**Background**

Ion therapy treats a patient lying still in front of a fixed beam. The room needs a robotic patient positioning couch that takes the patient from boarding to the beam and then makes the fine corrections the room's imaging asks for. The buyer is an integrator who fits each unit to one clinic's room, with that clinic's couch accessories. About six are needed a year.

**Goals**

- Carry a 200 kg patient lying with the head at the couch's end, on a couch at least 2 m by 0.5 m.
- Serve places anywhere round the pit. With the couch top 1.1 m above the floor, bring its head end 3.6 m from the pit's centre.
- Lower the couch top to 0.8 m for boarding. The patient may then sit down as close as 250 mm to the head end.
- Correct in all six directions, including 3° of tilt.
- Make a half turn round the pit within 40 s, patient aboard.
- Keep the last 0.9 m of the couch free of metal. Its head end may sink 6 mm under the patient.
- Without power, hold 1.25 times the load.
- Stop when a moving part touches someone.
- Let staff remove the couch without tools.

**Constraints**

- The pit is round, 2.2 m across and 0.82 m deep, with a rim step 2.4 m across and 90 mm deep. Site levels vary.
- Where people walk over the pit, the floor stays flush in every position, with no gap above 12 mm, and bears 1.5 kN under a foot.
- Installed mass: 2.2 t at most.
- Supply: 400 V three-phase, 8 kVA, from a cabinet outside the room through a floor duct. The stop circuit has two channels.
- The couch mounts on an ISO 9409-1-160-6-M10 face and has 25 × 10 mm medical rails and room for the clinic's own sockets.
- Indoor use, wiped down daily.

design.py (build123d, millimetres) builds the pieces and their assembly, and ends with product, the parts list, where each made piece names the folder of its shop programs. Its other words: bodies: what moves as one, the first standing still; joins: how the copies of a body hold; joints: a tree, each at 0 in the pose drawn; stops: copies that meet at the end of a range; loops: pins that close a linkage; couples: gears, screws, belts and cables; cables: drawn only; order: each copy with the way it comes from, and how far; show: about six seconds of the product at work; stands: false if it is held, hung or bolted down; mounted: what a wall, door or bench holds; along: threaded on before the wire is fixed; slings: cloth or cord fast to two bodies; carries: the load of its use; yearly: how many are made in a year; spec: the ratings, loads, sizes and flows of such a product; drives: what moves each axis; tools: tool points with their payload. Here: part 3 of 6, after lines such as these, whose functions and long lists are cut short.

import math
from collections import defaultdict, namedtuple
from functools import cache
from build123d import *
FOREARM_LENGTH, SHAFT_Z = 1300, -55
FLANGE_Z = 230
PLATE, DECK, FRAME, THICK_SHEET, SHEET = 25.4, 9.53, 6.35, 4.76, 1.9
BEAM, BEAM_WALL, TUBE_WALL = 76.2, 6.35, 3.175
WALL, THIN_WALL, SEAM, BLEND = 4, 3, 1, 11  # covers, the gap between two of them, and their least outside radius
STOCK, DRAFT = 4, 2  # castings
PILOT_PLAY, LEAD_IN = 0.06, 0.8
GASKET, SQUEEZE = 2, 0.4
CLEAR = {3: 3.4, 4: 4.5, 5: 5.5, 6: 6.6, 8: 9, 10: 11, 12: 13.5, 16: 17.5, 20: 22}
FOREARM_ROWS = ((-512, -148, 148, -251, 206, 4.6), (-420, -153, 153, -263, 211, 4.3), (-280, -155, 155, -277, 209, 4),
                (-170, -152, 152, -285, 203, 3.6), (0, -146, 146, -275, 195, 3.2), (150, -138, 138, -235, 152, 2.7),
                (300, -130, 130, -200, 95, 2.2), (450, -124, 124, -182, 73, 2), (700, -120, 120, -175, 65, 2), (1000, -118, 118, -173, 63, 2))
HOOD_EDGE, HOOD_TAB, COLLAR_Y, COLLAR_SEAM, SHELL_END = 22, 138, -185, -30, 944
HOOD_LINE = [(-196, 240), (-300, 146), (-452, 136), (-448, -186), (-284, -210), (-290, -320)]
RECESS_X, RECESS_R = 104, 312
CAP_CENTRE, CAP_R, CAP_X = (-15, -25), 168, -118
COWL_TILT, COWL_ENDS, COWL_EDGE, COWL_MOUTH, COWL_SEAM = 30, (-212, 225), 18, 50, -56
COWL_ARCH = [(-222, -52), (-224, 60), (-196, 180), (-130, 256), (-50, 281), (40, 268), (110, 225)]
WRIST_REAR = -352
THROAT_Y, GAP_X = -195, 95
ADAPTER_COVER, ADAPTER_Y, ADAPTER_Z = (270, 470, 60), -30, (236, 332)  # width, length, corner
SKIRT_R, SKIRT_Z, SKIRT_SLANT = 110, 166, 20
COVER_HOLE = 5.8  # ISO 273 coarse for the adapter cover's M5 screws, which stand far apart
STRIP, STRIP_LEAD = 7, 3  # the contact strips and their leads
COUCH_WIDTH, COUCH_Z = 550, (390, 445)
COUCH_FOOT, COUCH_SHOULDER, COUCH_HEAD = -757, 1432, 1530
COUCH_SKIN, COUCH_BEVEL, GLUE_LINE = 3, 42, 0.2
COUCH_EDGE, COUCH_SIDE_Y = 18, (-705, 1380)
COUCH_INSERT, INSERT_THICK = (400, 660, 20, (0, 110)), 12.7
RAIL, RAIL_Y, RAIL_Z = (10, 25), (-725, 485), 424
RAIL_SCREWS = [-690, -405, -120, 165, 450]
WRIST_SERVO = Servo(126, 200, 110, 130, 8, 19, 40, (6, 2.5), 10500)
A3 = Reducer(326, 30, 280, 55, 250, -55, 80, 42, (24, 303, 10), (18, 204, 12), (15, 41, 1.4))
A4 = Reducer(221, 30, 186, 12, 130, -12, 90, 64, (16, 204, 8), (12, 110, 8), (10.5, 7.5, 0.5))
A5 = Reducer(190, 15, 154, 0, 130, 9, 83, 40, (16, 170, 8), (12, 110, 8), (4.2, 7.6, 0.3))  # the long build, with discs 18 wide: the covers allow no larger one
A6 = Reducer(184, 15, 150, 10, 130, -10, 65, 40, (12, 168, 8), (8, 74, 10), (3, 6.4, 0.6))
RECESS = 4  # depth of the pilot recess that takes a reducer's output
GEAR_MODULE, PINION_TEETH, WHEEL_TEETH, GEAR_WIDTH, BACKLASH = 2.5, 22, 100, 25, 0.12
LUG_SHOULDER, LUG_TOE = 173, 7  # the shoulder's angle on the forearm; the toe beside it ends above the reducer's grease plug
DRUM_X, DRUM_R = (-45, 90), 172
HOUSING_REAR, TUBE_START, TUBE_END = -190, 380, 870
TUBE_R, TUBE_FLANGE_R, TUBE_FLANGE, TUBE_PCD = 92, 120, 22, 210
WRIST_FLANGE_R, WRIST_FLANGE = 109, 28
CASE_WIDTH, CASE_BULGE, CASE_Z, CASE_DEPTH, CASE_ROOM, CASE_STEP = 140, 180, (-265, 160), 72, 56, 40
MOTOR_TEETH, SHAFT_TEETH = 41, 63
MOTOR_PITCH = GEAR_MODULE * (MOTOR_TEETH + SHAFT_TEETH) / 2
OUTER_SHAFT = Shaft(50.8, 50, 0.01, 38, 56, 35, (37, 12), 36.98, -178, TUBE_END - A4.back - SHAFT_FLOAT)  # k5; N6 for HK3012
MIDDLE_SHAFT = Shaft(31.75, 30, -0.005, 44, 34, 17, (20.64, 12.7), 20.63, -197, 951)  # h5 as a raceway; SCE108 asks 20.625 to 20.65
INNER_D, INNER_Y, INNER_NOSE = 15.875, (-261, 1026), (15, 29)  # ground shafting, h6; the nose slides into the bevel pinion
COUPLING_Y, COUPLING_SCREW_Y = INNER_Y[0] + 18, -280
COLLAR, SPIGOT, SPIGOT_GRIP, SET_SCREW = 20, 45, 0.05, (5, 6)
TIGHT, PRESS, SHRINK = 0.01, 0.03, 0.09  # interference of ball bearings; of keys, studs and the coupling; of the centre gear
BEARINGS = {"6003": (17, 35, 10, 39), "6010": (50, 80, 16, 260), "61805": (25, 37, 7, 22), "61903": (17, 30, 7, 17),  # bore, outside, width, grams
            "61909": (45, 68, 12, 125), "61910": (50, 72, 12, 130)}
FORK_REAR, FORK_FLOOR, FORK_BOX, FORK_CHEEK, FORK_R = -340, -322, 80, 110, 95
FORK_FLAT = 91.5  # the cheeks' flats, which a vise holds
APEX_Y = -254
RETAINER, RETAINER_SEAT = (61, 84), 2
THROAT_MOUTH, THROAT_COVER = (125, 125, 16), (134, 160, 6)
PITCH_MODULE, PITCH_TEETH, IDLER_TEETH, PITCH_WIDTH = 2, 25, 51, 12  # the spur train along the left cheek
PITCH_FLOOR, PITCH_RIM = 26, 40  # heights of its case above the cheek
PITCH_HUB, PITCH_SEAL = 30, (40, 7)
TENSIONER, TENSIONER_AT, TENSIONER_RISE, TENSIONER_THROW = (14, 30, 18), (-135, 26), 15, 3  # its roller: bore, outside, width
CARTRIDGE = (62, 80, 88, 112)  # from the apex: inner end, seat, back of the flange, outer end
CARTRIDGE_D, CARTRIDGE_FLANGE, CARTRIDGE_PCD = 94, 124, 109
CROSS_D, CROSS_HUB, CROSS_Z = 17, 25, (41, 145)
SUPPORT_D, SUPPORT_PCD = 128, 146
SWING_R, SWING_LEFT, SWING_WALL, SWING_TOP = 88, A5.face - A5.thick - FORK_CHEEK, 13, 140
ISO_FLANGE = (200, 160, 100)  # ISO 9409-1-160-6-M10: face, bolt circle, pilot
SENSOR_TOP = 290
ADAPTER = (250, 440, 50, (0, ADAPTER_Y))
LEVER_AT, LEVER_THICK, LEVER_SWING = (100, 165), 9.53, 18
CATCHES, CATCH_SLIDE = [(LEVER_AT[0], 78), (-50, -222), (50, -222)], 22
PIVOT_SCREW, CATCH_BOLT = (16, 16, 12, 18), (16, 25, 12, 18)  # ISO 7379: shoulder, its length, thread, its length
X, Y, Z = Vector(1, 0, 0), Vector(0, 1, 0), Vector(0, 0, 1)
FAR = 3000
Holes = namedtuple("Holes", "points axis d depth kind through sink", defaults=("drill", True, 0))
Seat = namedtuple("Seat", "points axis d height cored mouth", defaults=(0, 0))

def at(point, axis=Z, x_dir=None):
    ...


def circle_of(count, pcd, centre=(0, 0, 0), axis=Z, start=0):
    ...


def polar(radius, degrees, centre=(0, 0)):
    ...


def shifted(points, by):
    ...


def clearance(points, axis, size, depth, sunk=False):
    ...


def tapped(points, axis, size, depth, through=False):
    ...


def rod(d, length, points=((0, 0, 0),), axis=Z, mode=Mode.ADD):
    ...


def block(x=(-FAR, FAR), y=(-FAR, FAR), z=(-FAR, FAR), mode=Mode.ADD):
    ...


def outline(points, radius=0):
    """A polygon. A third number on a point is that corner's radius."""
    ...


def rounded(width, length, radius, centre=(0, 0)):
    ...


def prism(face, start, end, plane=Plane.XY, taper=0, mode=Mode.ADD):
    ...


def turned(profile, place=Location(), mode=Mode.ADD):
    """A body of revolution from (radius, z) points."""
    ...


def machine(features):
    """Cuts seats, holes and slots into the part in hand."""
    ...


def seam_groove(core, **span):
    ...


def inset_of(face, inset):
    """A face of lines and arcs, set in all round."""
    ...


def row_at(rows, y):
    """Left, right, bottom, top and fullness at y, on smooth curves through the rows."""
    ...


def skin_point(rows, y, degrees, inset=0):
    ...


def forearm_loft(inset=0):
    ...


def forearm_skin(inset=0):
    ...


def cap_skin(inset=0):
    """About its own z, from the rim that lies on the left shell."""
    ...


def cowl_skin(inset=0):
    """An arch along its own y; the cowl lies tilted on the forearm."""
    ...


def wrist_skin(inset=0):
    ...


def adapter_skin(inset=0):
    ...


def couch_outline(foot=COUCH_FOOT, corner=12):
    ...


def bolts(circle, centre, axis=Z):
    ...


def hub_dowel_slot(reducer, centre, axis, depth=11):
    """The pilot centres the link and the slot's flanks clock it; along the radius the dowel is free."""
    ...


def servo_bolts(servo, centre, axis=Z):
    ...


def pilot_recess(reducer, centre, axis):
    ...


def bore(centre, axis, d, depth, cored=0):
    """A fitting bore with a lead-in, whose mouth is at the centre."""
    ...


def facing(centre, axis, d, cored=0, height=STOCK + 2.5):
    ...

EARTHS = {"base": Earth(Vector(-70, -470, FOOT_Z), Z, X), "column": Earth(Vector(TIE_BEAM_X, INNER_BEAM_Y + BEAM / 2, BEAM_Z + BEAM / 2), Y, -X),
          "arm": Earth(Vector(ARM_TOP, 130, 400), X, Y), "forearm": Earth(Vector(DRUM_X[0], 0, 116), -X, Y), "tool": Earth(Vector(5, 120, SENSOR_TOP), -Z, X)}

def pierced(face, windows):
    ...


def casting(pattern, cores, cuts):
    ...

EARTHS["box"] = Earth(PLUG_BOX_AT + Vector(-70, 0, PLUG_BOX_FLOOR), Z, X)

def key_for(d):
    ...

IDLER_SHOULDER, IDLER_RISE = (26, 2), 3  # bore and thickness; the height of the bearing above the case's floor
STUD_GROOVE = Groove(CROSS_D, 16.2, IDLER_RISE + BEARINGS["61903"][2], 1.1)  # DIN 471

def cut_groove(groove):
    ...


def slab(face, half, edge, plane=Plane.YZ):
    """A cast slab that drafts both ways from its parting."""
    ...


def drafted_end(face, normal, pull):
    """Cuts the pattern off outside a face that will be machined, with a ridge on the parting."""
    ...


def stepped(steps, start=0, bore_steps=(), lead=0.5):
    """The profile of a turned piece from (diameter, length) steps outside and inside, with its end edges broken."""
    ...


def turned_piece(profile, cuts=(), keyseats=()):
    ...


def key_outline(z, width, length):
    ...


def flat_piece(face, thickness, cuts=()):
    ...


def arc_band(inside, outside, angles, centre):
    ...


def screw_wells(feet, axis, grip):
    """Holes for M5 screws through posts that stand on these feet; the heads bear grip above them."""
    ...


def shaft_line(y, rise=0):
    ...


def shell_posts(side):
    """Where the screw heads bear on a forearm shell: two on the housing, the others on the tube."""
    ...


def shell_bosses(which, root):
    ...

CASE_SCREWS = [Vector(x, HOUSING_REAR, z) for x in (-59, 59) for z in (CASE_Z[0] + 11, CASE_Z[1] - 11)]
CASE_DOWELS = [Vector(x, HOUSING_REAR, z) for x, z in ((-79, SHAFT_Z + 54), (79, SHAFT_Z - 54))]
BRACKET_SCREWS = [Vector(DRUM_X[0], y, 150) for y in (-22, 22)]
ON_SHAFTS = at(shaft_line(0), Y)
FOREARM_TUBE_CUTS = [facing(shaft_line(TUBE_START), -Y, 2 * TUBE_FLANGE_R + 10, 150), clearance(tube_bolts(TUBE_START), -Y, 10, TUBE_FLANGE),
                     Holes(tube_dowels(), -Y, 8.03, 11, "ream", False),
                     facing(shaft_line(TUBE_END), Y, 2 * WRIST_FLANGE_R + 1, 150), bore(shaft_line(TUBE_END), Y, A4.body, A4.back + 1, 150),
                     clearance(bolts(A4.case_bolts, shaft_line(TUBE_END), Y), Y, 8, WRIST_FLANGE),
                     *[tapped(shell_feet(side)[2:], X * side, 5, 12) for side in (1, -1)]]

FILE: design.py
TUBE_TOOLING = Holes([p for start in (30, 60) for p in circle_of(4, 230, shaft_line(TUBE_START), Y, start)], -Y, 5.5, TUBE_FLANGE)
FLANGE_BACK_CUT = (TUBE_R + 3, 12)  # inner radius and width of the cut that faces each flange under the screws' heads


def forearm_tube_pattern():
    rear, front, back, neck, bell = TUBE_START - 10, TUBE_END + 10, TUBE_START + TUBE_FLANGE, TUBE_END - WRIST_FLANGE, WRIST_FLANGE_R
    with BuildPart() as part:
        turned([(0, rear), (TUBE_FLANGE_R, rear), (TUBE_FLANGE_R, back + 2), (TUBE_R, back + 10, 4), (TUBE_R, neck - 10, 4), (bell, neck - 2),
                (bell, front), (0, front)], ON_SHAFTS)
        drafted_end(shaft_line(TUBE_START), -Y, X)
        drafted_end(shaft_line(TUBE_END), Y, X)
        shell_bosses(slice(2, None), TUBE_R - 6)
    return part.part


def forearm_tube_core():
    with BuildPart() as part:
        turned([(0, TUBE_START - 66), (TUBE_R - 12, TUBE_START - 60), (TUBE_R - 12, TUBE_END + 60), (0, TUBE_END + 66)], ON_SHAFTS)
    return part.part


def make_forearm_tube():
    radius, width = FLANGE_BACK_CUT
    with BuildPart() as part:
        add(casting(forearm_tube_pattern(), [forearm_tube_core()], FOREARM_TUBE_CUTS + [TUBE_TOOLING]))
        for back in (TUBE_START + TUBE_FLANGE, TUBE_END - WRIST_FLANGE - width):
            turned([(radius, back), (2 * radius, back), (2 * radius, back + width), (radius, back + width)], ON_SHAFTS, Mode.SUBTRACT)
    return part.part


CASE_BACK = HOUSING_REAR - CASE_DEPTH

WRIST_MOTORS = {"A4": shaft_line(CASE_BACK, MOTOR_PITCH), "A5": shaft_line(CASE_BACK, -MOTOR_PITCH), "A6": shaft_line(CASE_BACK - CASE_STEP)}
CASE_POCKET = (114, 376, 22, (0, SHAFT_Z))
WHEEL_ROOM = Seat([shaft_line(HOUSING_REAR - CASE_ROOM)], Y, GEAR_MODULE * (SHAFT_TEETH + 2) + 3.5, CASE_ROOM + 1, CASE_POCKET[0])
CASE_PORTS = [tapped([Vector(0, HOUSING_REAR - CASE_ROOM / 2, z)], Z * side, 8, abs(z - SHAFT_Z) - CASE_POCKET[1] / 2, True) for z, side in zip(CASE_Z, (-1, 1))]
GEAR_CASE_CUTS = [WHEEL_ROOM, *[bore(p, -Y, WRIST_SERVO.pilot, HOUSING_REAR - CASE_ROOM - p.Y + 1) for p in WRIST_MOTORS.values()],
                  *[tapped(servo_bolts(WRIST_SERVO, p, Y), -Y, 8, CASE_DEPTH - CASE_ROOM, p.Y == CASE_BACK) for p in WRIST_MOTORS.values()],
                  Seat(shifted(CASE_SCREWS, Y * -62), -Y, 15, 11), clearance(CASE_SCREWS, Y, 8, CASE_DEPTH), Holes(CASE_DOWELS, Y, 8.03, 11, "ream", False)]


def gear_case_outline():
    half, bulge = CASE_WIDTH / 2, CASE_BULGE / 2
    right = [(half, CASE_Z[0], 10), (half, SHAFT_Z - 95, 24), (bulge, SHAFT_Z - 64, 12), (bulge, SHAFT_Z + 64, 12), (half, SHAFT_Z + 95, 24), (half, CASE_Z[1], 10)]
    return outline(right + [(-x, z, r) for x, z, r in right[::-1]])


def make_gear_case():
    with BuildPart() as part:
        prism(gear_case_outline(), -HOUSING_REAR, -CASE_BACK, Plane.XZ)
        block((-CASE_WIDTH / 2, CASE_WIDTH / 2), (CASE_BACK - CASE_STEP, CASE_BACK), (SHAFT_Z - MOTOR_PITCH / 2, SHAFT_Z + MOTOR_PITCH / 2))
        prism(rounded(*CASE_POCKET), -HOUSING_REAR, CASE_ROOM - HOUSING_REAR, Plane.XZ, mode=Mode.SUBTRACT)
        machine(GEAR_CASE_CUTS + CASE_PORTS)
    return part.part


def tube_seat(shaft):
    """The honed bore in each end of a drive shaft's tube."""
    return round(shaft.tube - 2 * TUBE_WALL + 0.4, 1)


def stub_profile(shaft):
    """The end of a tubular drive shaft; z = 0 is the collar's outer face."""
    depth = shaft.needle[1]
    return stepped([(tube_seat(shaft) + SPIGOT_GRIP, SPIGOT), (shaft.collar, COLLAR), (shaft.journal + shaft.fit, shaft.length)], -SPIGOT - COLLAR,
                   [(shaft.bore, SPIGOT + COLLAR + shaft.length - depth), (shaft.seat, depth)])


def stub_keyseats(shaft):
    return [(shaft.journal, shaft.length - key_for(shaft.journal).length / 2 - 2)]


def make_outer_stub():
    return turned_piece(stub_profile(OUTER_SHAFT), keyseats=stub_keyseats(OUTER_SHAFT))


def make_middle_stub():
    return turned_piece(stub_profile(MIDDLE_SHAFT), keyseats=stub_keyseats(MIDDLE_SHAFT))


def tube_length(shaft):
    return shaft.front - shaft.rear - 2 * COLLAR


def shaft_tube_profile(shaft):
    length, outside, seat, depth = tube_length(shaft), shaft.tube / 2, tube_seat(shaft) / 2, SPIGOT + 2
    return [(outside, 0), (outside, length), (seat, length), (seat, length - depth), (outside - TUBE_WALL, length - depth), (outside - TUBE_WALL, depth), (seat, depth), (seat, 0)]


def make_outer_shaft():
    return turned_piece(shaft_tube_profile(OUTER_SHAFT))


def make_middle_shaft():
    return turned_piece(shaft_tube_profile(MIDDLE_SHAFT))


INNER_LENGTH = INNER_Y[1] - INNER_Y[0]
INNER_KEYSEATS = [(INNER_D, 10), (INNER_NOSE[0], INNER_LENGTH - 10)]
INNER_LEAD = [(INNER_D / 2 - 0.4, 0), (INNER_D / 2, 1.5)]


def make_inner_shaft():
    nose, step = INNER_NOSE[0] / 2, INNER_LENGTH - INNER_NOSE[1]
    return turned_piece([(0, 0), *INNER_LEAD, (INNER_D / 2, step), (nose, step), (nose, INNER_LENGTH), (0, INNER_LENGTH)], keyseats=INNER_KEYSEATS)


# The stop lug and the splitter's bracket lie in their own xy, which is the forearm's yz.
# The buffer takes a knock at working speed; the shoulder beside it bears the loaded forearm when the brake is open, or the drive's peak.
FLANGE_X = DRUM_X[1] + A3.thick
LUG_PLACES = range(8, 12)  # the reducer's screws that hold it; their plain shanks cross the joint
LUG_BOLTS = [bolts(A3.case_bolts, (0, 0, PLATE))[k] for k in LUG_PLACES]
BUFFER_AT, BUFFER = Vector(-235, 45, PLATE / 2), (80, 25, 35)
LUG_STEP = BUFFER_AT.X + BUFFER[0] / 2 + 4
LUG = [(*polar(144, 121), 3), (-170, 182, 10), (-232, 190, 12), (-292, 60, 10), (-290, BUFFER_AT.Y, 3), (LUG_STEP, BUFFER_AT.Y, 3),
       (LUG_STEP, LUG_STEP * math.tan(math.radians(LUG_SHOULDER)), 2), (*polar(A3.flange / 2 + 1, LUG_SHOULDER), 2), (-A3.flange / 2, LUG_TOE, 4), (-130, LUG_TOE)]
LUG_BACK = Edge.make_line(*[(x, y, PLATE / 2) for x, y, _ in LUG[2:4]])
STOP_LUG_CUTS = [clearance(LUG_BOLTS, Z, 10, PLATE), tapped([BUFFER_AT - X * 20], -Y, 8, 16),
                 Holes([LUG_BACK @ 0.25, LUG_BACK @ 0.7], (LUG_BACK % 0).cross(Z), 2, 7, through=False, sink=13)]


def stop_lug_flat():
    return pierced(outline(LUG), [((0, 0), A3.body + 3)])


def make_stop_lug():
    return flat_piece(stop_lug_flat(), PLATE, STOP_LUG_CUTS)


COWL = Rot(-COWL_TILT, 0, 0)
SPLITTER, SPLITTER_AT = (66, 110, 58), (-130, 214)  # size along x, y, z; y and z in the cowl
SPLITTER_X = DRUM_X[0] - THICK_SHEET
SPLITTER_SCREWS = [Vector(0, y, 0) for y in (-46, 46)]
SPLITTER_PLACE = COWL * Pos(SPLITTER_X, *SPLITTER_AT)


def splitter_point(point):
    return (SPLITTER_PLACE * Pos(point)).position


def splitter_bracket_flat():
    holes = [(p, CLEAR[6]) for p in BRACKET_SCREWS] + [(splitter_point(p), CLEAR[5]) for p in SPLITTER_SCREWS] + [(splitter_point(X * 0), 66)]
    return pierced(outline([(-36, 134), (36, 134), (52, 232), (28, 284), (-48, 304), (-62, 268)], 8), [((p.Y, p.Z), d) for p, d in holes])


def make_splitter_bracket():
    return flat_piece(splitter_bracket_flat(), THICK_SHEET)


CAP_LUGS = circle_of(3, 302, (CAP_X, *CAP_CENTRE), X, 30)


def forearm_window(side):
    with BuildSketch() as sketch:
        Circle(DRUM_R if side > 0 else 110)
        if side < 0:
            add(outline([(-80, 0), (64, 0), (64, 260), (-80, 260)]))
    return sketch.face()


def on_ridge(y):
    """The contact strip lies along the left shell's upper edge."""
    return skin_point(FOREARM_ROWS, y, 93, -STRIP / 2)


SADDLE_Y = 922


def saddle_screw(side):
    """Where it bears on a shell beside the upper seam, and its axis."""
    head, foot = (skin_point(FOREARM_ROWS, SADDLE_Y, 90 - 14 * side, inset) for inset in (0, THIN_WALL))
    return [head], (head - foot).normalized()


def make_shell_saddle():
    """It ties the shells' front corners together over the A4 reducer; the slip ring's lead lies in its notch"""
    with BuildPart() as part:
        prism(arc_band(A4.body / 2 + GLUE_LINE / 2, 114.2, (70, 110), (0, SHAFT_Z)), -SADDLE_Y - 8, 8 - SADDLE_Y, Plane.XZ)
        block((-6, 6), z=(SHAFT_Z + SLIP_RING_R - 4, FAR), mode=Mode.SUBTRACT)
        machine([Holes(*saddle_screw(side), 3.3, 19) for side in (1, -1)])
    return part.part


def forearm_shell_cuts(side):
    """The left one also has holes for the motor cap, the contact strip's lead and the probe that masters A4."""
    probe = shaft_line(TUBE_END + reducer_port(A4, -Y).points[0].Z) + X * (FOREARM_ROWS[-1][1] - 1)
    left = [Holes(CAP_LUGS, -X, 4.5, THIN_WALL), Holes([on_ridge(TUBE_START)], Z, 5, 10), Holes([probe], -X, 12, 8)]
    head, out = saddle_screw(side)
    return [Holes(shell_posts(side), X * side, 6, THIN_WALL), Holes(shifted(head, out), out, 4.5, THIN_WALL + 2)] + left * (side < 0)


@cache
def forearm_cover():
    with BuildPart() as part:
        add(forearm_skin())
        add(forearm_skin(THIN_WALL), mode=Mode.SUBTRACT)
    return part.part


def forearm_shell(side):
    with BuildPart() as part:
        add(forearm_cover())
        block((side * SEAM / 2, side * 300), (COLLAR_Y, SHELL_END), mode=Mode.INTERSECT)
        prism(forearm_window(side), -300, 300, Plane.YZ, mode=Mode.SUBTRACT)
        machine(forearm_shell_cuts(side))
    return part.part


def make_right_forearm_shell():
    return forearm_shell(1)


def make_left_forearm_shell():
    return forearm_shell(-1)


def hood_region(grown=0):
    corners = [(*p, 16) for p in HOOD_LINE[1:-2]]
    return inset_of(outline([HOOD_LINE[0], *corners, *HOOD_LINE[-2:], (-600, HOOD_LINE[-1][1]), (-600, HOOD_LINE[0][1])]), -grown)


def collar_feet(side):
    return [Vector(side * CASE_WIDTH / 2, -280, 0), Vector(side * CASE_BULGE / 2, -222, -110)]


def hood_feet(side):
    return [Vector(side * HOOD_TAB, -472, -30)]


COLLAR_CREST, CREST_GRIP = Vector(30, -207, CASE_Z[1]), 30
GEAR_CASE_CUTS += [tapped(collar_feet(side), X * side, 5, 12) for side in (1, -1)] + [tapped([COLLAR_CREST], Z, 5, 12)]
KEY_PORT = tapped([shaft_line(COUPLING_SCREW_Y) + X * (CASE_WIDTH / 2)], X, 8, 16, True)  # for the key to the coupling's screw; a plug shuts it
GEAR_CASE_CUTS += [KEY_PORT]


def mid_wall(y, z):
    """How far the middle of the cover's wall is from the seam."""
    _, half, bottom, top, fullness = row_at(FOREARM_ROWS, y)
    return half * (1 - abs((2 * z - top - bottom) / (top - bottom)) ** fullness) ** (1 / fullness) - THIN_WALL / 2


def make_collar():
    with BuildPart() as posts:
        rod(18, row_at(FOREARM_ROWS, COLLAR_CREST.Y)[3] - COLLAR_CREST.Z - THIN_WALL, [COLLAR_CREST])
        for side in (1, -1):
            for foot in collar_feet(side):
                rod(18, (mid_wall(foot.Y, foot.Z) if side < 0 else RECESS_X - 1) - abs(foot.X), [foot], X * side)
            rod(26, mid_wall(-430, -30) - 125, [(side * 125, -430, -30)], X * side)
            block((side * 122, side * HOOD_TAB), (-482, -414), (-46, -14))  # tab for the hood
    with BuildPart() as part:
        add(forearm_cover())
        block(y=(-FAR, COLLAR_Y - SEAM), mode=Mode.INTERSECT)
        prism(hood_region(SEAM), -300, 300, Plane.YZ, mode=Mode.SUBTRACT)
        add(seam_groove(forearm_loft(SEAM), x=(RECESS_X, 300), y=(-470, -RECESS_R), z=(COLLAR_SEAM, COLLAR_SEAM + SEAM)), mode=Mode.SUBTRACT)
        add(posts.part)
        screw_wells([COLLAR_CREST], Z, CREST_GRIP)
        for side in (1, -1):
            screw_wells(collar_feet(side), X * side, 10)
            rod(3.3, 16, hood_feet(side), X * -side, Mode.SUBTRACT)
    return part.part


VENT, VENT_X = 6, (-22, 0, 22)
HOOD_VENTS = [(-337, 166, 150, 250), (-385, 130, -300, -220)]  # y, length, and the heights between which they go through


def make_hood():
    with BuildPart() as posts:
        for side in (1, -1):
            foot, = hood_feet(side)
            rod(18, mid_wall(foot.Y, foot.Z) - HOOD_TAB, [foot], X * side)
    with BuildPart() as part:
        add(forearm_cover())
        prism(hood_region(), -300, 300, Plane.YZ, mode=Mode.INTERSECT)
        add(posts.part)
        for y, length, start, end in HOOD_VENTS:
            with Locations([(x, y, (start + end) / 2) for x in VENT_X]):
                Box(VENT, length, end - start, mode=Mode.SUBTRACT)
        for side in (1, -1):
            rod(4.5, 30, hood_feet(side), X * side, Mode.SUBTRACT)
            rod(9.5, 30, shifted(hood_feet(side), X * (side * 4)), X * side, Mode.SUBTRACT)
    return part.part


CAP = at((CAP_X, *CAP_CENTRE), -X)


def make_motor_cap():
    lugs = [(CAP.inverse() * Pos(p)).position for p in CAP_LUGS]
    with BuildPart() as part:
        add(cap_skin())
        add(cap_skin(THIN_WALL), mode=Mode.SUBTRACT)
        rod(30, 16, lugs)
        rod(3.3, 16, lugs, mode=Mode.SUBTRACT)
        with Locations([Rot(0, 0, turn) * Pos(0, 150, 64 + 15 * k) for turn in (-30, 30) for k in range(6)]):  # two rows of vents underneath
            Box(116, 100, 5, mode=Mode.SUBTRACT)
    return part.part


COWL_FEET = [Vector(SPLITTER_X - SPLITTER[0], SPLITTER_AT[0] + y, SPLITTER_AT[1] - 14) for y in (-42, 42)]
COWL_HOSE = Vector(-172, COWL_ENDS[1], 105)


def make_cowl():
    with BuildPart() as posts:
        rod(18, 120, COWL_FEET, -X)
        add(cowl_skin(THIN_WALL / 2), mode=Mode.INTERSECT)
    ridge = [(y, row_at(FOREARM_ROWS, y)[3] + 3) for y in range(-240, 481, 30)]
    with BuildPart() as part:
        add(cowl_skin())
        add(cowl_skin(THIN_WALL), mode=Mode.SUBTRACT)
        add(seam_groove(cowl_skin(SEAM), x=(COWL_SEAM, COWL_SEAM + SEAM), z=(0, FAR)), mode=Mode.SUBTRACT)
        block(x=(-FAR, COWL_MOUTH), z=(COWL_ARCH[0][1] + 22, FAR), mode=Mode.INTERSECT)
        add(posts.part)
        add(COWL.inverse() * forearm_loft(-2), mode=Mode.SUBTRACT)
        prism(outline([*ridge, (480, -300), (-240, -300)]), -10, 100, Plane(COWL.inverse() * Plane.YZ.location), mode=Mode.SUBTRACT)
        add(COWL.inverse() * CAP * cap_skin(-1), mode=Mode.SUBTRACT)
        rod(42, 40, [COWL_HOSE + Y], -Y, Mode.SUBTRACT)
        screw_wells(COWL_FEET, -X, 10)
    return max(part.solids(), key=lambda solid: solid.volume)


CLAMP_RING, CLAMP_GAUGE = Vector(-152, 880, SHAFT_Z), Vector(-128, 850, -112)


def make_hose_clamp():
    foot = shell_posts(-1)[-1]
    with BuildPart() as part:
        prism(rounded(115, 36, 12, (foot.Y + 38, SHAFT_Z)), -100, foot.X - 12, Plane.YZ)
        rod(56, 26, [CLAMP_RING - Y * 13], Y)
        prism(rounded(44, 80, 20, (CLAMP_GAUGE.Y, CLAMP_GAUGE.Z + 19)), -70, CLAMP_GAUGE.X, Plane.YZ)
        add(forearm_loft(-0.6), mode=Mode.SUBTRACT)
        rod(12, 6, [foot], -X)
        rod(40, 200, [CLAMP_RING - Y * 100], Y, Mode.SUBTRACT)
        rod(20, 8, [CLAMP_GAUGE], X, Mode.SUBTRACT)
        screw_wells([foot], -X, 8)
    return part.part


ELBOW_GAUGE = Vector(RECESS_X + 20, 20, -246)


def make_gauge_cover():
    with BuildPart() as part:
        prism(outline([(-70, -205, 8), (-45, -262, 40), (40, -276, 24), (56, -205, 8)]), RECESS_X, ELBOW_GAUGE.X, Plane.YZ)
        fillet(part.faces().sort_by(Axis.X)[-1].edges(), 6)
        rod(20, 8, [ELBOW_GAUGE], -X, Mode.SUBTRACT)
    return part.part


# ================================================================ Wrist
def apex(x=0):
    return Vector(x, APEX_Y, 0)


def cartridge_bolts(centre):
    return circle_of(6, CARTRIDGE_PCD, centre, X, 30)


# The pitch gear case lies in its own xy, with z out from the fork's left cheek.
PITCH_CASE = at(X * -FORK_CHEEK, -X)
PITCH_STEP = PITCH_MODULE * (PITCH_TEETH + IDLER_TEETH) / 2
PITCH_PINIONS, PITCH_IDLERS = [X * APEX_Y, X * 0], [X * (APEX_Y + PITCH_STEP), X * -PITCH_STEP]
PITCH_SCREWS, PITCH_DOWELS, PITCH_FEET = ([Vector(x, side * y, 0) for side in (1, -1)] for x, y in ((APEX_Y / 2, 40), (-110, 28), (-22, 46)))
PITCH_FEET += [X * 36]
PITCH_LID_SCREWS = [Vector(x, side * y, 0) for x, y in ((-232, 36), (APEX_Y / 2, 54), (0, 40)) for side in (1, -1)]


def on_cheek(points, rise=0):
    return [(PITCH_CASE * Pos(p + Z * rise)).position for p in points]


def wrist_feet(side):
    front = [Vector(FORK_CHEEK, -118, z) for z in (-48, 48)] if side > 0 else on_cheek(PITCH_FEET, PITCH_RIM + SHEET)
    return [Vector(side * FORK_BOX, -329, z) for z in (-22, 22)] + front


TENSIONER_SCREW = Vector(FORK_CHEEK, *TENSIONER_AT) + Y * TENSIONER_THROW
BRUSH_SCREWS = [Vector(x, -332, FORK_BOX) for x in (-20, 20)]
FORK_PORTS = [tapped([apex() + Z * (side * FORK_BOX)], Z * side, 8, 16, True) for side in (1, -1)]
FORK_BEARING = Y * (FORK_REAR + RETAINER_SEAT)
THROAT_SCREWS = [Vector(x, THROAT_Y, z) for x in (-40, 40) for z in (-72, 72)]
FORK_CUTS = [facing(Y * (FORK_REAR - RECESS), -Y, 240), pilot_recess(A4, Y * FORK_REAR, -Y), Seat([Y * (FORK_FLOOR + 1)], -Y, RETAINER[0], 20),
             Seat([FORK_BEARING], -Y, RETAINER[1] + 0.5, RETAINER_SEAT + 1, RETAINER[0]),
             bore(FORK_BEARING, -Y, BEARINGS["61909"][1] - TIGHT, BEARINGS["61909"][2], RETAINER[0]),
             clearance(bolts(A4.hub_bolts, Y * FORK_REAR, Y), -Y, 8, FORK_FLOOR - FORK_REAR),
             *[cut for side in (1, -1) for cut in (
                 facing(apex(side * FORK_BOX), X * side, CARTRIDGE_FLANGE + 4, 84), bore(apex(side * FORK_BOX), X * side, CARTRIDGE_D, 17, 84),
                 tapped(cartridge_bolts(apex(side * FORK_BOX)), X * side, 6, 16, True), facing(X * (side * FORK_CHEEK), X * side, 200, 118),
                 Seat(wrist_feet(side)[:2], X * side, 22, STOCK + 2), tapped(wrist_feet(side)[:2], X * side, 5, 12))],
             Seat(wrist_feet(1)[2:], X, 22, STOCK + 2), tapped(wrist_feet(1)[2:], X, 5, FORK_CHEEK - GAP_X, True),
             Seat([TENSIONER_SCREW], X, 27, STOCK + 2), tapped([TENSIONER_SCREW], X, 6, FORK_CHEEK - GAP_X + 1, True),
             bore(X * FORK_CHEEK, X, SUPPORT_D, 16, 118), tapped(circle_of(6, SUPPORT_PCD, X * FORK_CHEEK, X, 30), X, 6, FORK_CHEEK - GAP_X, True),
             facing((-FORK_CHEEK, -112, 0), -X, 170), tapped(on_cheek(PITCH_SCREWS), -X, 8, FORK_CHEEK - GAP_X + 1, True),
             bore(X * -FORK_CHEEK, -X, A5.body, 16, 140), tapped(bolts(A5.case_bolts, X * -FORK_CHEEK, X), -X, 8, FORK_CHEEK - GAP_X, True),
             hub_dowel_slot(A4, Y * FORK_REAR, Y)]
FORK_HOLES = [tapped(THROAT_SCREWS, Y, 5, 13), tapped(BRUSH_SCREWS, Z, 5, 10), Holes(on_cheek(PITCH_DOWELS), -X, 8, FORK_CHEEK - GAP_X, "ream"), *FORK_PORTS]


def fork_pattern():
    rear, box, cheek = FORK_REAR - RECESS - STOCK, FORK_BOX + STOCK + 1, FORK_CHEEK + STOCK + 1
    right = [(box, rear), (box, -188, 10), (cheek, -150, 30), (cheek, 120)]
    with BuildSketch() as side:
        add(outline([(rear - 5, -FORK_BOX), (0, -FORK_BOX), (0, FORK_BOX), (rear - 5, FORK_BOX)]))
        Circle(FORK_R)
    with BuildPart() as part:
        add(slab(outline(right + [(-p[0], *p[1:]) for p in right[::-1]]), FORK_FLAT, 0, Plane.XY))
        prism(side.face(), -200, 200, Plane.YZ, mode=Mode.INTERSECT)
        turned([(0, rear - 5), (104, rear - 5), (112, -190), (140, -140), (160, 130), (0, 130)], at(X * 0, Y), Mode.INTERSECT)  # corners off, for the covers
    return part.part


def fork_core():
    right = [(68, THROAT_Y), (68, -185, 10), (GAP_X, -140, 30), (GAP_X, 130)]
    with BuildPart() as part:
        prism(outline(right + [(-p[0], *p[1:]) for p in right[::-1]]), -FORK_R - 40, FORK_R + 40)
        prism(rounded(*THROAT_MOUTH), -THROAT_Y - 8, 8 - THROAT_Y, Plane.XZ)
        prism(rounded(130, 128, 16), 8 - THROAT_Y, -FORK_FLOOR, Plane.XZ)
        for side, cheek_bore in ((1, SUPPORT_D), (-1, A5.body)):
            for centre, d, end in ((X * 0, cheek_bore, FORK_CHEEK + 40), (apex(), CARTRIDGE_D, FORK_BOX + 40)):
                turned([(0, 50), (d / 2 - STOCK, 50), (d / 2 - STOCK, end), (0, end + 4)], at(centre, X * side))
    return part.part


def make_fork():
    return casting(fork_pattern(), [fork_core()], FORK_CUTS + FORK_HOLES)


def bearing_retainer_flat():
    return pierced(Face(Wire.make_circle(RETAINER[1] / 2)), [((0, 0), RETAINER[0])])


def make_bearing_retainer():
    """Shut in between the fork and the A4 reducer, it takes both bevel pinions' thrust."""
    return flat_piece(bearing_retainer_flat(), SHEET)


def throat_cover_flat():
    return pierced(rounded(*THROAT_COVER), [((p.X, p.Z), CLEAR[5]) for p in THROAT_SCREWS])


def make_throat_cover():
    return flat_piece(throat_cover_flat(), THICK_SHEET)


def throat_gasket_flat():
    return (throat_cover_flat() - rounded(*THROAT_MOUTH)).face()


def make_throat_gasket():
    return flat_piece(throat_gasket_flat(), GASKET)


IDLER_SEAT = 16
IDLER_STUD = stepped([(IDLER_SEAT + PRESS, 10), (20, IDLER_RISE), (CROSS_D + TIGHT, 10)], -10)
PITCH_CASE_CUTS = [*[Seat(shifted(points, Z * PITCH_FLOOR), Z, PITCH_MODULE * (teeth + 4), PITCH_RIM - PITCH_FLOOR + 0.5)
                     for points, teeth in ((PITCH_PINIONS, PITCH_TEETH), (PITCH_IDLERS, IDLER_TEETH))],
                   *[bore(p + Z * PITCH_FLOOR, Z, *PITCH_SEAL) for p in PITCH_PINIONS], *[bore(p + Z * PITCH_FLOOR, Z, IDLER_SEAT, 11.5) for p in PITCH_IDLERS],
                   Seat(shifted(PITCH_SCREWS, Z * 16), Z, 14, PITCH_RIM - 15.5), clearance(PITCH_SCREWS, -Z, 8, 16),
                   tapped(shifted(PITCH_LID_SCREWS + PITCH_FEET, Z * PITCH_RIM), Z, 5, 11), Holes(PITCH_DOWELS, -Z, 8.03, 11, "ream", False),
                   Seat([Z * (A5.thick + 0.2)], -Z, A5.flange + 2, A5.thick + 1), Seat([PITCH_PINIONS[0] + Z * 3], -Z, 54, 4),
                   Seat(shifted(PITCH_PINIONS, Z * 20), -Z, PITCH_HUB + 3, 21), Seat(bolts(A5.case_bolts, Z * (A5.thick + 8.5))[6:10], -Z, 15, 9)]


def pitch_case_outline():
    upper = [(43, 14, 20), (-8, 60, 20), (-189, 60, 50), (APEX_Y - 33, 23, 20)]
    return outline(upper + [(x, -y, r) for x, y, r in upper[::-1]])


def make_pitch_case():
    """Gears carry the couch's pitch from the bevel pair to the reducer, so that no belt lies between the patient and the brake."""
    return flat_piece(pitch_case_outline(), PITCH_RIM, PITCH_CASE_CUTS)


def pitch_lid_flat():
    return pierced(pitch_case_outline(), [(p, CLEAR[5]) for p in PITCH_LID_SCREWS + PITCH_FEET])


def make_pitch_lid():
    return flat_piece(pitch_lid_flat(), SHEET)


def make_idler_stud():
    with BuildPart() as part:
        turned(IDLER_STUD)
        cut_groove(STUD_GROOVE)
    return part.part


CARTRIDGE_SEAT = BEARINGS["6003"][1] - TIGHT
CARTRIDGE_BORE = [(CARTRIDGE_SEAT, 14), (30, 26), (CARTRIDGE_SEAT, 10)]
CARTRIDGE_PROFILE = stepped([(CARTRIDGE_D - PILOT_PLAY, 18), (CARTRIDGE_FLANGE, 8), (57, 8), (50 + TIGHT, 16)], CARTRIDGE[0], CARTRIDGE_BORE)
CARTRIDGE_CUTS = [clearance(circle_of(6, CARTRIDGE_PCD, Z * CARTRIDGE[2], Z, 30), Z, 6, 8)]
CROSS_SHAFT = stepped([(CROSS_D + TIGHT, 35), (21, 26), (CROSS_D + TIGHT, 43)], CROSS_Z[0])
CROSS_KEYSEATS = [(CROSS_D, CROSS_Z[0] + 11), (CROSS_D, CROSS_Z[1] - 11)]
CROSS_END = tapped([Z * CROSS_Z[1]], Z, 5, 14)
A5_INPUT_END = tapped([Z * (FORK_CHEEK + A5.thick - CROSS_Z[1])], -Z, 5, 14)
BEARING_CAP = stepped([(SUPPORT_D - PILOT_PLAY, 14), (160, 6)], FORK_CHEEK - 14, [(BEARINGS["6010"][1] - TIGHT, 16), (73, 4)])
BEARING_CAP_CUTS = [clearance(circle_of(6, SUPPORT_PCD, Z * (FORK_CHEEK + 6), Z, 30), Z, 6, 6)]


def make_cartridge():
    return turned_piece(CARTRIDGE_PROFILE, CARTRIDGE_CUTS)


def make_cross_shaft():
    return turned_piece(CROSS_SHAFT, [CROSS_END], CROSS_KEYSEATS)


def make_bearing_cap():
    return turned_piece(BEARING_CAP, BEARING_CAP_CUTS)


SWING_BODY_CUTS = [facing(X * (SWING_LEFT - RECESS), -X, 158, height=11), pilot_recess(A5, X * SWING_LEFT, -X),
                   tapped(bolts(A5.hub_bolts, X * SWING_LEFT, X), -X, 8, SWING_WALL, True),
                   facing(X * FORK_BOX, X, 160, 84), bore(X * FORK_BOX, X, CARTRIDGE_D, 22, 84), tapped(cartridge_bolts(X * FORK_BOX), X, 6, 20, True),
                   facing(Z * SWING_TOP, Z, A6.flange + 10, 136), bore(Z * SWING_TOP, Z, A6.body, A6.back + 1, 136),
                   tapped(bolts(A6.case_bolts, Z * SWING_TOP), Z, 8, 18), hub_dowel_slot(A5, X * SWING_LEFT, X, SWING_WALL + 1)]
SWING_PORTS = [tapped([way * SWING_R], way, 8, 17, True) for way in (Y, -Z)]


def swing_body_pattern():
    left, right, top = SWING_LEFT - 15, FORK_BOX + 10, SWING_TOP + 10
    with BuildPart() as drum:
        turned([(0, left), (SWING_R, left, 12), (SWING_R, right, 12), (0, right)], at(X * 0, X, -Z))
        drafted_end(X * (SWING_LEFT - RECESS), -X, Y)
        drafted_end(X * FORK_BOX, X, Y)
    with BuildPart() as part:
        turned([(0, 50), (50, 50), (53, 82, 10), (A6.flange / 2, 108, 10), (A6.flange / 2, top), (0, top)])
        drafted_end(Z * SWING_TOP, Z, Y)
        add(drum.part)
    return part.part


def swing_body_core():
    with BuildPart() as part:
        turned([(0, SWING_LEFT + SWING_WALL), (72, SWING_LEFT + SWING_WALL, 8), (72, 60, 8), (43, 60), (43, 125), (0, 128)], at(X * 0, X, -Z))
        turned([(0, 40), (30, 40), (33, 90, 10), (70, 118, 10), (70, SWING_TOP + 45), (0, SWING_TOP + 50)])
    return part.part


def make_swing_body():
    return casting(swing_body_pattern(), [swing_body_core()], SWING_BODY_CUTS + SWING_PORTS)


FLANGE_BACK = SWING_TOP + A6.face
FLANGE_BOLTS, FLANGE_DOWEL = circle_of(6, ISO_FLANGE[1], Z * FLANGE_Z), Vector(0, ISO_FLANGE[1] / 2, FLANGE_Z)
TOOL_FLANGE = stepped([(ISO_FLANGE[0], FLANGE_Z - FLANGE_BACK + RECESS)], FLANGE_BACK - RECESS, [(A6.hub, RECESS), (44, 14), (ISO_FLANGE[2], 11)])
TOOL_FLANGE_CUTS = [clearance(bolts(A6.hub_bolts, Z * (FLANGE_Z - 11)), Z, 10, 14), tapped(FLANGE_BOLTS, Z, 10, 29, True),
                    Holes([FLANGE_DOWEL], Z, 10, 10, "ream", False), hub_dowel_slot(A6, Z * FLANGE_BACK, Z)]


def make_tool_flange():
    return turned_piece(TOOL_FLANGE, TOOL_FLANGE_CUTS)


WRIST_GAUGE, WRIST_STRIPS_Y = Vector(-160, -85, 0), (-340, -206)


def wrist_shell(side):
    with BuildPart() as posts:
        rod(18, 100, wrist_feet(side), X * side)
        if side < 0:
            rod(34, 20, [WRIST_GAUGE + X * 7], -X)
        add(wrist_skin(THIN_WALL / 2), mode=Mode.INTERSECT)
    with BuildPart() as part:
        add(wrist_skin())
        add(wrist_skin(THIN_WALL), mode=Mode.SUBTRACT)
        block((side * SEAM / 2, side * 300), (WRIST_REAR, 300), mode=Mode.INTERSECT)
        prism(rounded(2 * GAP_X + 4, 600, GAP_X, (0, THROAT_Y + 298)), -200, 200, mode=Mode.SUBTRACT)
        add(posts.part)
        screw_wells(wrist_feet(side), X * side, 5)
        rod(6, 200, [Y * y for y in WRIST_STRIPS_Y], mode=Mode.SUBTRACT)  # for the contact strips' leads
        if side < 0:
            add(seam_groove(wrist_skin(SEAM), x=(-300, 0), y=(WRIST_REAR - 1, WRIST_GAUGE.Y - 18), z=(0, SEAM)), mode=Mode.SUBTRACT)
            with Locations([(-122, -10 * k, -105) for k in range(1, 6)]):  # vents underneath
                Box(30, 3, 30, mode=Mode.SUBTRACT)
            rod(28, 10, [WRIST_GAUGE], -X, Mode.SUBTRACT)
            rod(20, 8, [WRIST_GAUGE], X, Mode.SUBTRACT)
    return part.part


def make_right_wrist_shell():
    return wrist_shell(1)


def make_left_wrist_shell():
    return wrist_shell(-1)


# ================================================================ Adapter and couch
ADAPTER_TOP = SENSOR_TOP + PLATE
SENSOR_BOLTS, SENSOR_GRIP = circle_of(6, ISO_FLANGE[1], Z * SENSOR_TOP, Z, 30), 14

SENSOR_DOWEL = Vector(0, 55, SENSOR_TOP)
CLAMP_SCREW, STAR_KNOB = Vector(0, -200, SENSOR_TOP), (63, 52, 12, 50)  # diameter, height, thread, its length
COVER_FEET = [Vector(x, y, SENSOR_TOP) for x, y in ((-108, -160), (108, -160), (0, 176))]
GUIDE_FEET = [Vector(34, y, SENSOR_TOP) for y in (140, 178)]
LEVER_PIVOT = Vector(*LEVER_AT, SENSOR_TOP)
LEVER_STOPS = [LEVER_PIVOT + Vector(-38, 13, 0), LEVER_PIVOT + Vector(-38, -13, 0).rotate(Axis.Z, LEVER_SWING)]
# The couch's three catch bolts drop through keyholes and slide back into slots. The front slot locates it both ways, the second sets its heading, and the third is free.
# A star knob clamps it down; without the knob, the bolts' heads hold it, and without them the knob does.
CATCH_HEAD, CATCH_TRACK = 1.5 * CATCH_BOLT[0], ADAPTER_TOP - CATCH_BOLT[1] + 0.3
CATCH_PLAY = [(0.1, 0.1), (0.1, 2), (1.2, 2)]  # across and along each slot
ADAPTER_PLATE_CUTS = [Seat(shifted(SENSOR_BOLTS, Z * SENSOR_GRIP), Z, 18, 12), Seat([Z * (SENSOR_TOP - 0.5)], Z, 50, 27),
                      *[bore((x, y + CATCH_SLIDE, ADAPTER_TOP), Z, CATCH_HEAD + 1, PLATE + 0.5) for x, y in CATCHES],
                      clearance(SENSOR_BOLTS, -Z, 10, PLATE), clearance([CLAMP_SCREW], -Z, STAR_KNOB[2], PLATE),
                      tapped([LEVER_PIVOT], -Z, 12, PLATE, True), Holes([SENSOR_DOWEL], -Z, 10.03, PLATE, "ream"),
                      tapped(COVER_FEET + GUIDE_FEET + [EARTHS["tool"].point], -Z, 5, 13), Holes(LEVER_STOPS, -Z, 10, 14, "ream", False)]


def catch_slots(width):
    return [Pos(x, 0) * key_outline(y + CATCH_SLIDE / 2, width + beside, width + along + CATCH_SLIDE) for (x, y), (beside, along) in zip(CATCHES, CATCH_PLAY)]


def make_adapter_plate():
    with BuildPart() as part:
        prism(rounded(*ADAPTER), SENSOR_TOP, ADAPTER_TOP)
        machine(ADAPTER_PLATE_CUTS)
        for slot, track in zip(catch_slots(CATCH_BOLT[0]), catch_slots(CATCH_HEAD + 2)):
            prism(slot, SENSOR_TOP, ADAPTER_TOP, mode=Mode.SUBTRACT)
            prism(track, SENSOR_TOP, CATCH_TRACK, mode=Mode.SUBTRACT)
    return part.part


COUPLER = (ADAPTER[0], ADAPTER[1] - 12, ADAPTER[2], (0, ADAPTER_Y - 6))  # short at the front, so that it slides inside the adapter's cover
COUPLER_ROOM, COUPLER_CEILING = (170, 300, 20, (0, ADAPTER_Y)), COUCH_Z[0] - 15
COUCH_BOLTS = [Vector(x, y, COUCH_Z[0]) for x in (-70, 70) for y in (-155, -30, 95)]
COUCH_DOWELS = [Vector(0, y, COUCH_Z[0]) for y in (-155, 95)]
POD_SCREWS = [Vector(120, y, COUCH_Z[0]) for y in (290, 420)]
SOCKET_PLATE, SOCKET_PLATE_AT, SOCKETS, SOCKET_SCREWS = (220, 44, 4), Vector(-ADAPTER[0] / 2, 25, 361), (-72, -36, 0, 36, 72), (-100, 100)


def on_socket_plate(spots, rise=0):
    return [SOCKET_PLATE_AT + Vector(-rise, y, 0) for y in spots]


COUPLER_CUTS = [clearance(COUCH_BOLTS, Z, 10, 15), Holes(COUCH_DOWELS, Z, 8, 15, "ream"), tapped(on_socket_plate(SOCKET_SCREWS), -X, 5, 11),
                tapped([CLAMP_SCREW + Z * PLATE], -Z, STAR_KNOB[2], 28), tapped([Vector(*p, ADAPTER_TOP) for p in CATCHES], -Z, 12, 22)]


def make_coupler():
    with BuildPart() as part:
        prism(rounded(*COUPLER), ADAPTER_TOP, COUCH_Z[0])
        prism(rounded(*COUPLER_ROOM), ADAPTER_TOP, COUPLER_CEILING, mode=Mode.SUBTRACT)
        machine(COUPLER_CUTS)
    return part.part


def socket_plate_flat():
    return pierced(rounded(*SOCKET_PLATE), [((x, 0), 20) for x in SOCKETS] + [((x, 0), CLEAR[5]) for x in SOCKET_SCREWS])


def make_socket_plate():
    """It takes the sockets of a clinic's own accessories, and is delivered with its holes plugged"""
    return flat_piece(socket_plate_flat(), FRAME)


# Shut, the lever's strut stands in line between its pivot and the front catch bolt, whose push therefore cannot turn it. Its tail lies between two stops.
STRUT = LEVER_AT[1] - CATCHES[0][1] - CATCH_HEAD / 2 - 0.3
LEVER = [(-46, 8, 3), (-46, -8, 3), (-16, -8, 4), (-6, -30, 10), (-6, -STRUT, 2), (6, -STRUT, 2), (6, -30, 10), (14, -18, 4), (47, -18, 8), (47, -330, 2), (63, -330, 2),
         (63, 2, 16), (20, 2, 4), (12, 17, 10), (-12, 17, 10), (-18, 8, 4)]
LEVER_Z, KNOB_AT, KNOB = SENSOR_TOP - PIVOT_SCREW[1], (55, -300), (36, 80)


def release_lever_flat():
    return pierced(outline(LEVER), [((0, 0), PIVOT_SCREW[0] + 0.3)])


def make_release_lever():
    return flat_piece(release_lever_flat(), LEVER_THICK)


def make_lever_knob():
    d, length = KNOB
    with BuildPart() as part:
        turned([(0, 0), (d / 2 - 5, 0, 2), (d / 2, 25, 40), (d / 2, length, 10), (0, length)])
        block((-LEVER_THICK / 2 - 0.1, LEVER_THICK / 2 + 0.1), (-8.1, 8.1), (0, 30), Mode.SUBTRACT)
    return part.part


def make_lever_rest():
    """The shut lever lies in its slot, which takes a knock from above or below."""
    wall, middle = ADAPTER_COVER[0] / 2, LEVER_Z + LEVER_THICK / 2
    with BuildPart() as part:
        prism(rounded(40, 70, 4, (-70, middle)), wall, wall + 32, Plane.YZ)
        fillet(part.faces().sort_by(Axis.X)[-1].edges(), 3)
        prism(rounded(60, LEVER_THICK + 1, 2, (wall + 40, middle)), -FAR, FAR, Plane.XZ, mode=Mode.SUBTRACT)
    return part.part


HOSE_PORT, HOSE_PORT_D, HOSE_D = Vector(102, 106, ADAPTER_Z[0]), 39, 34
SKIRT_LEAD = Vector(0, SKIRT_R + STRIP / 2, SKIRT_Z + STRIP - (SKIRT_R + STRIP / 2) * math.tan(math.radians(SKIRT_SLANT)))


COVER_INSERT = (-150, ADAPTER_Z[1] - 24)  # y and z of the seam round the rear of the rim
SKIRT_SEAM, SKIRT_HEADS = 8, (192, 220)


def make_adapter_cover():
    floor, (end, level) = ADAPTER_Z[0], COVER_INSERT
    with BuildPart() as part:
        add(adapter_skin())
        add(adapter_skin(THIN_WALL), mode=Mode.SUBTRACT)
        add(seam_groove(adapter_skin(SEAM), x=(-SEAM / 2, SEAM / 2), y=(COVER_FEET[2].Y + 10, FAR)), mode=Mode.SUBTRACT)
        for y, z in (((-FAR, end), (level, level + SEAM)), ((end, end + SEAM), (level, FAR)), ((SKIRT_SEAM, SKIRT_SEAM + SEAM), (0, floor - SEAM))):
            add(seam_groove(adapter_skin(SEAM), y=y, z=z), mode=Mode.SUBTRACT)
        for way in (X, -X):
            heads = [way * (SKIRT_R - 1) + Z * z for z in SKIRT_HEADS]
            rod(8, 2.5, heads, way)
            rod(3, 2, shifted(heads, way * 0.5), way, Mode.SUBTRACT)
        rod(18, SENSOR_TOP - floor - 1, COVER_FEET + GUIDE_FEET, -Z)
        screw_wells(COVER_FEET, -Z, 10)
        rod(COVER_HOLE, SENSOR_TOP - floor, COVER_FEET + GUIDE_FEET, -Z, Mode.SUBTRACT)
        rod(STAR_KNOB[0] + 40, 10, [(CLAMP_SCREW.X, CLAMP_SCREW.Y, floor - 1)], mode=Mode.SUBTRACT)  # for the fingers, at the knob and the sensor's plug
        rod(27, 10, [(*LEVER_AT, floor - 1)], mode=Mode.SUBTRACT)
        rod(HOSE_PORT_D, 10, [HOSE_PORT - Z], mode=Mode.SUBTRACT)
        rod(5, 10, [SKIRT_LEAD], -Y, Mode.SUBTRACT)
        prism(rounded(108, PIVOT_SCREW[1] + 3, 5, (LEVER_AT[1] - 24, (LEVER_Z + SENSOR_TOP) / 2)), 100, 150, Plane.YZ, mode=Mode.SUBTRACT)
    return part.part


POD_X, POD_Z = (66, 176), 266
POD = [(210, 415, 10), (222, POD_Z, 10), (522, POD_Z, 10), (450, 415, 10)]
GUIDE_RING, GUIDE_WAY = Vector(124, 256, 20), Vector(0.5, -0.3, 0.8)
STRAP = (16, 26, 3, (GUIDE_RING.X + 28, GUIDE_RING.Y + 23))
GUIDE_ARM, GUIDE_ARM_THICK, GUIDE_GRIP = [(20, 126, 8), (48, 126, 8), (58, 178, 30), (161, 262, 4), (161, 293, 4), (138, 293, 4), (20, 194, 12)], 14, 6
GUIDE_RIB = [(0, 1), (70, 1), (5, 0.5, 58), (4, -65), (0, -65)]  # it blends the strap into the arm


def pod_skin(inset):
    with BuildPart() as part:
        prism(inset_of(outline(POD), inset), POD_X[0] + inset, POD_X[1] - inset, Plane.YZ)
        fillet(part.edges().filter_by(Axis.X, reverse=True), 6 - inset)
    return part.part


def make_pendant_pod():
    """The wedge under the couch."""
    with BuildPart() as part:
        add(pod_skin(0))
        add(pod_skin(THIN_WALL), mode=Mode.SUBTRACT)
        block(z=(COUCH_Z[0], FAR), mode=Mode.SUBTRACT)
        rod(18, COUCH_Z[0] - POD_Z - 1, POD_SCREWS, -Z)
        screw_wells(POD_SCREWS, -Z, 6)
    return part.part


def make_hose_guide():
    """The strap and ring that lead the hose hang on the adapter, and stay on the robot when the couch comes off."""
    floor = ADAPTER_Z[0]
    corner, along = Vector(*STRAP[3], floor - GUIDE_ARM_THICK), Vector(GUIDE_FEET[1].X, GUIDE_FEET[1].Y) - Vector(STRAP[3])
    with BuildPart() as part:
        prism(outline(GUIDE_ARM), floor - GUIDE_ARM_THICK, floor)
        screw_wells([Vector(p.X, p.Y, floor) for p in GUIDE_FEET], -Z, GUIDE_GRIP)
        prism(rounded(*STRAP), GUIDE_RING.Z - 4, floor - 1)
        prism(outline(GUIDE_RIB), -5, 5, Plane(corner, along, along.cross(Z)))
        turned([(22, -20, 3), (34, -20, 3), (34, 20, 3), (22, 20, 3)], Plane(GUIDE_RING, z_dir=GUIDE_WAY).location)
    return part.part


# The couch is a sandwich: two carbon sheets glued onto a foam core and a narrow frame. Its last 1045 mm hold no metal.
COUCH_FLOOR, COUCH_LID = COUCH_Z[0] + COUCH_SKIN, COUCH_Z[1] - COUCH_SKIN


def rail_points(x):
    return [Vector(x, y, RAIL_Z) for y in RAIL_SCREWS]


COUCH_SIDE_CUTS = [tapped([Vector(COUCH_EDGE, y, RAIL_Z) for y in RAIL_SCREWS], X, 6, COUCH_EDGE, True)]
COUCH_INSERT_CUTS = [tapped(shifted(points, Z * -COUCH_Z[0]), -Z, size, INSERT_THICK, True) for points, size in ((COUCH_BOLTS, 10), (POD_SCREWS, 5))]
COUCH_INSERT_CUTS += [Holes(shifted(COUCH_DOWELS, Z * -COUCH_Z[0]), -Z, 8.03, INSERT_THICK, "ream")]
SIDE_RAIL_CUTS = [clearance([Vector(RAIL[0], y - sum(RAIL_SCREWS) / len(RAIL_SCREWS), 0) for y in RAIL_SCREWS], X, 6, RAIL[0], sunk=True)]


def couch_bottom():
    holes = [(p, d) for points, d in ((COUCH_BOLTS, CLEAR[10]), (COUCH_DOWELS, CLEAR[8]), (POD_SCREWS, CLEAR[5])) for p in points]
    with BuildPart() as part:
        prism(pierced(couch_outline(), holes), COUCH_Z[0], COUCH_FLOOR)
        block(y=(-FAR, COUCH_FOOT + COUCH_BEVEL - COUCH_SKIN), mode=Mode.SUBTRACT)
    return part.part


def make_couch_side():
    with BuildPart() as part:
        block((0, COUCH_EDGE), COUCH_SIDE_Y, (COUCH_FLOOR, COUCH_LID))
        machine(COUCH_SIDE_CUTS)
    return part.part


def make_couch_head():
    """A channel that is open toward the core, so that the beam meets only a thin wall. It comes in two like halves"""
    with BuildPart() as part:
        prism(couch_outline(), COUCH_FLOOR, COUCH_LID)
        prism(couch_room(COUCH_EDGE), COUCH_FLOOR, COUCH_LID, mode=Mode.SUBTRACT)
        prism(couch_room(WALL), COUCH_FLOOR + THIN_WALL, COUCH_LID - THIN_WALL, mode=Mode.SUBTRACT)
        block((0, FAR), (COUCH_SIDE_Y[1], FAR), mode=Mode.INTERSECT)
    return part.part


def make_couch_foot():
    bevel, half = Plane((0, COUCH_FOOT + COUCH_BEVEL, COUCH_Z[0]), X, (0, 1, 1)), COUCH_WIDTH / 2 - 10
    with BuildPart() as room:
        block((-half, half), (COUCH_FOOT + 5, 0), (COUCH_FLOOR + WALL, COUCH_LID - WALL))
        split(bisect_by=bevel.offset(5))
    with BuildPart() as part:
        prism(couch_outline(), COUCH_FLOOR, COUCH_LID)
        split(bisect_by=bevel)
        block(y=(COUCH_SIDE_Y[0], FAR), mode=Mode.SUBTRACT)
        add(room.part, mode=Mode.SUBTRACT)
    return part.part


def couch_room(inset):
    return inset_of(couch_outline(COUCH_SIDE_Y[0] - COUCH_EDGE, COUCH_EDGE + 6), inset)


def make_couch_core():
    with BuildPart() as part:
        prism(couch_room(COUCH_EDGE + GLUE_LINE), COUCH_FLOOR, COUCH_LID)
        prism(inset_of(rounded(*COUCH_INSERT), -SEAM), COUCH_FLOOR, COUCH_FLOOR + INSERT_THICK, mode=Mode.SUBTRACT)
    return part.part


def make_couch_insert():
    return flat_piece(rounded(*COUCH_INSERT), INSERT_THICK, COUCH_INSERT_CUTS)


def couch_top():
    return flat_piece(couch_outline(), COUCH_SKIN)


def make_side_rail():
    with BuildPart() as part:
        Box(RAIL[0], RAIL_Y[1] - RAIL_Y[0], RAIL[1], align=(Align.MIN, Align.CENTER, Align.CENTER))
        machine(SIDE_RAIL_CUTS)
    return part.part


# ================================================================ Bought parts, to their outside sizes
SOCKET_HEAD = {3: (5.5, 2.5), 5: (8.5, 4), 6: (10, 5), 8: (13, 6), 10: (16, 8), 12: (18, 10), 16: (24, 14), 20: (30, 17)}  # head, key


def hexagon(across_flats):
    return outline([polar(across_flats / math.sqrt(3), 60 * k) for k in range(6)])
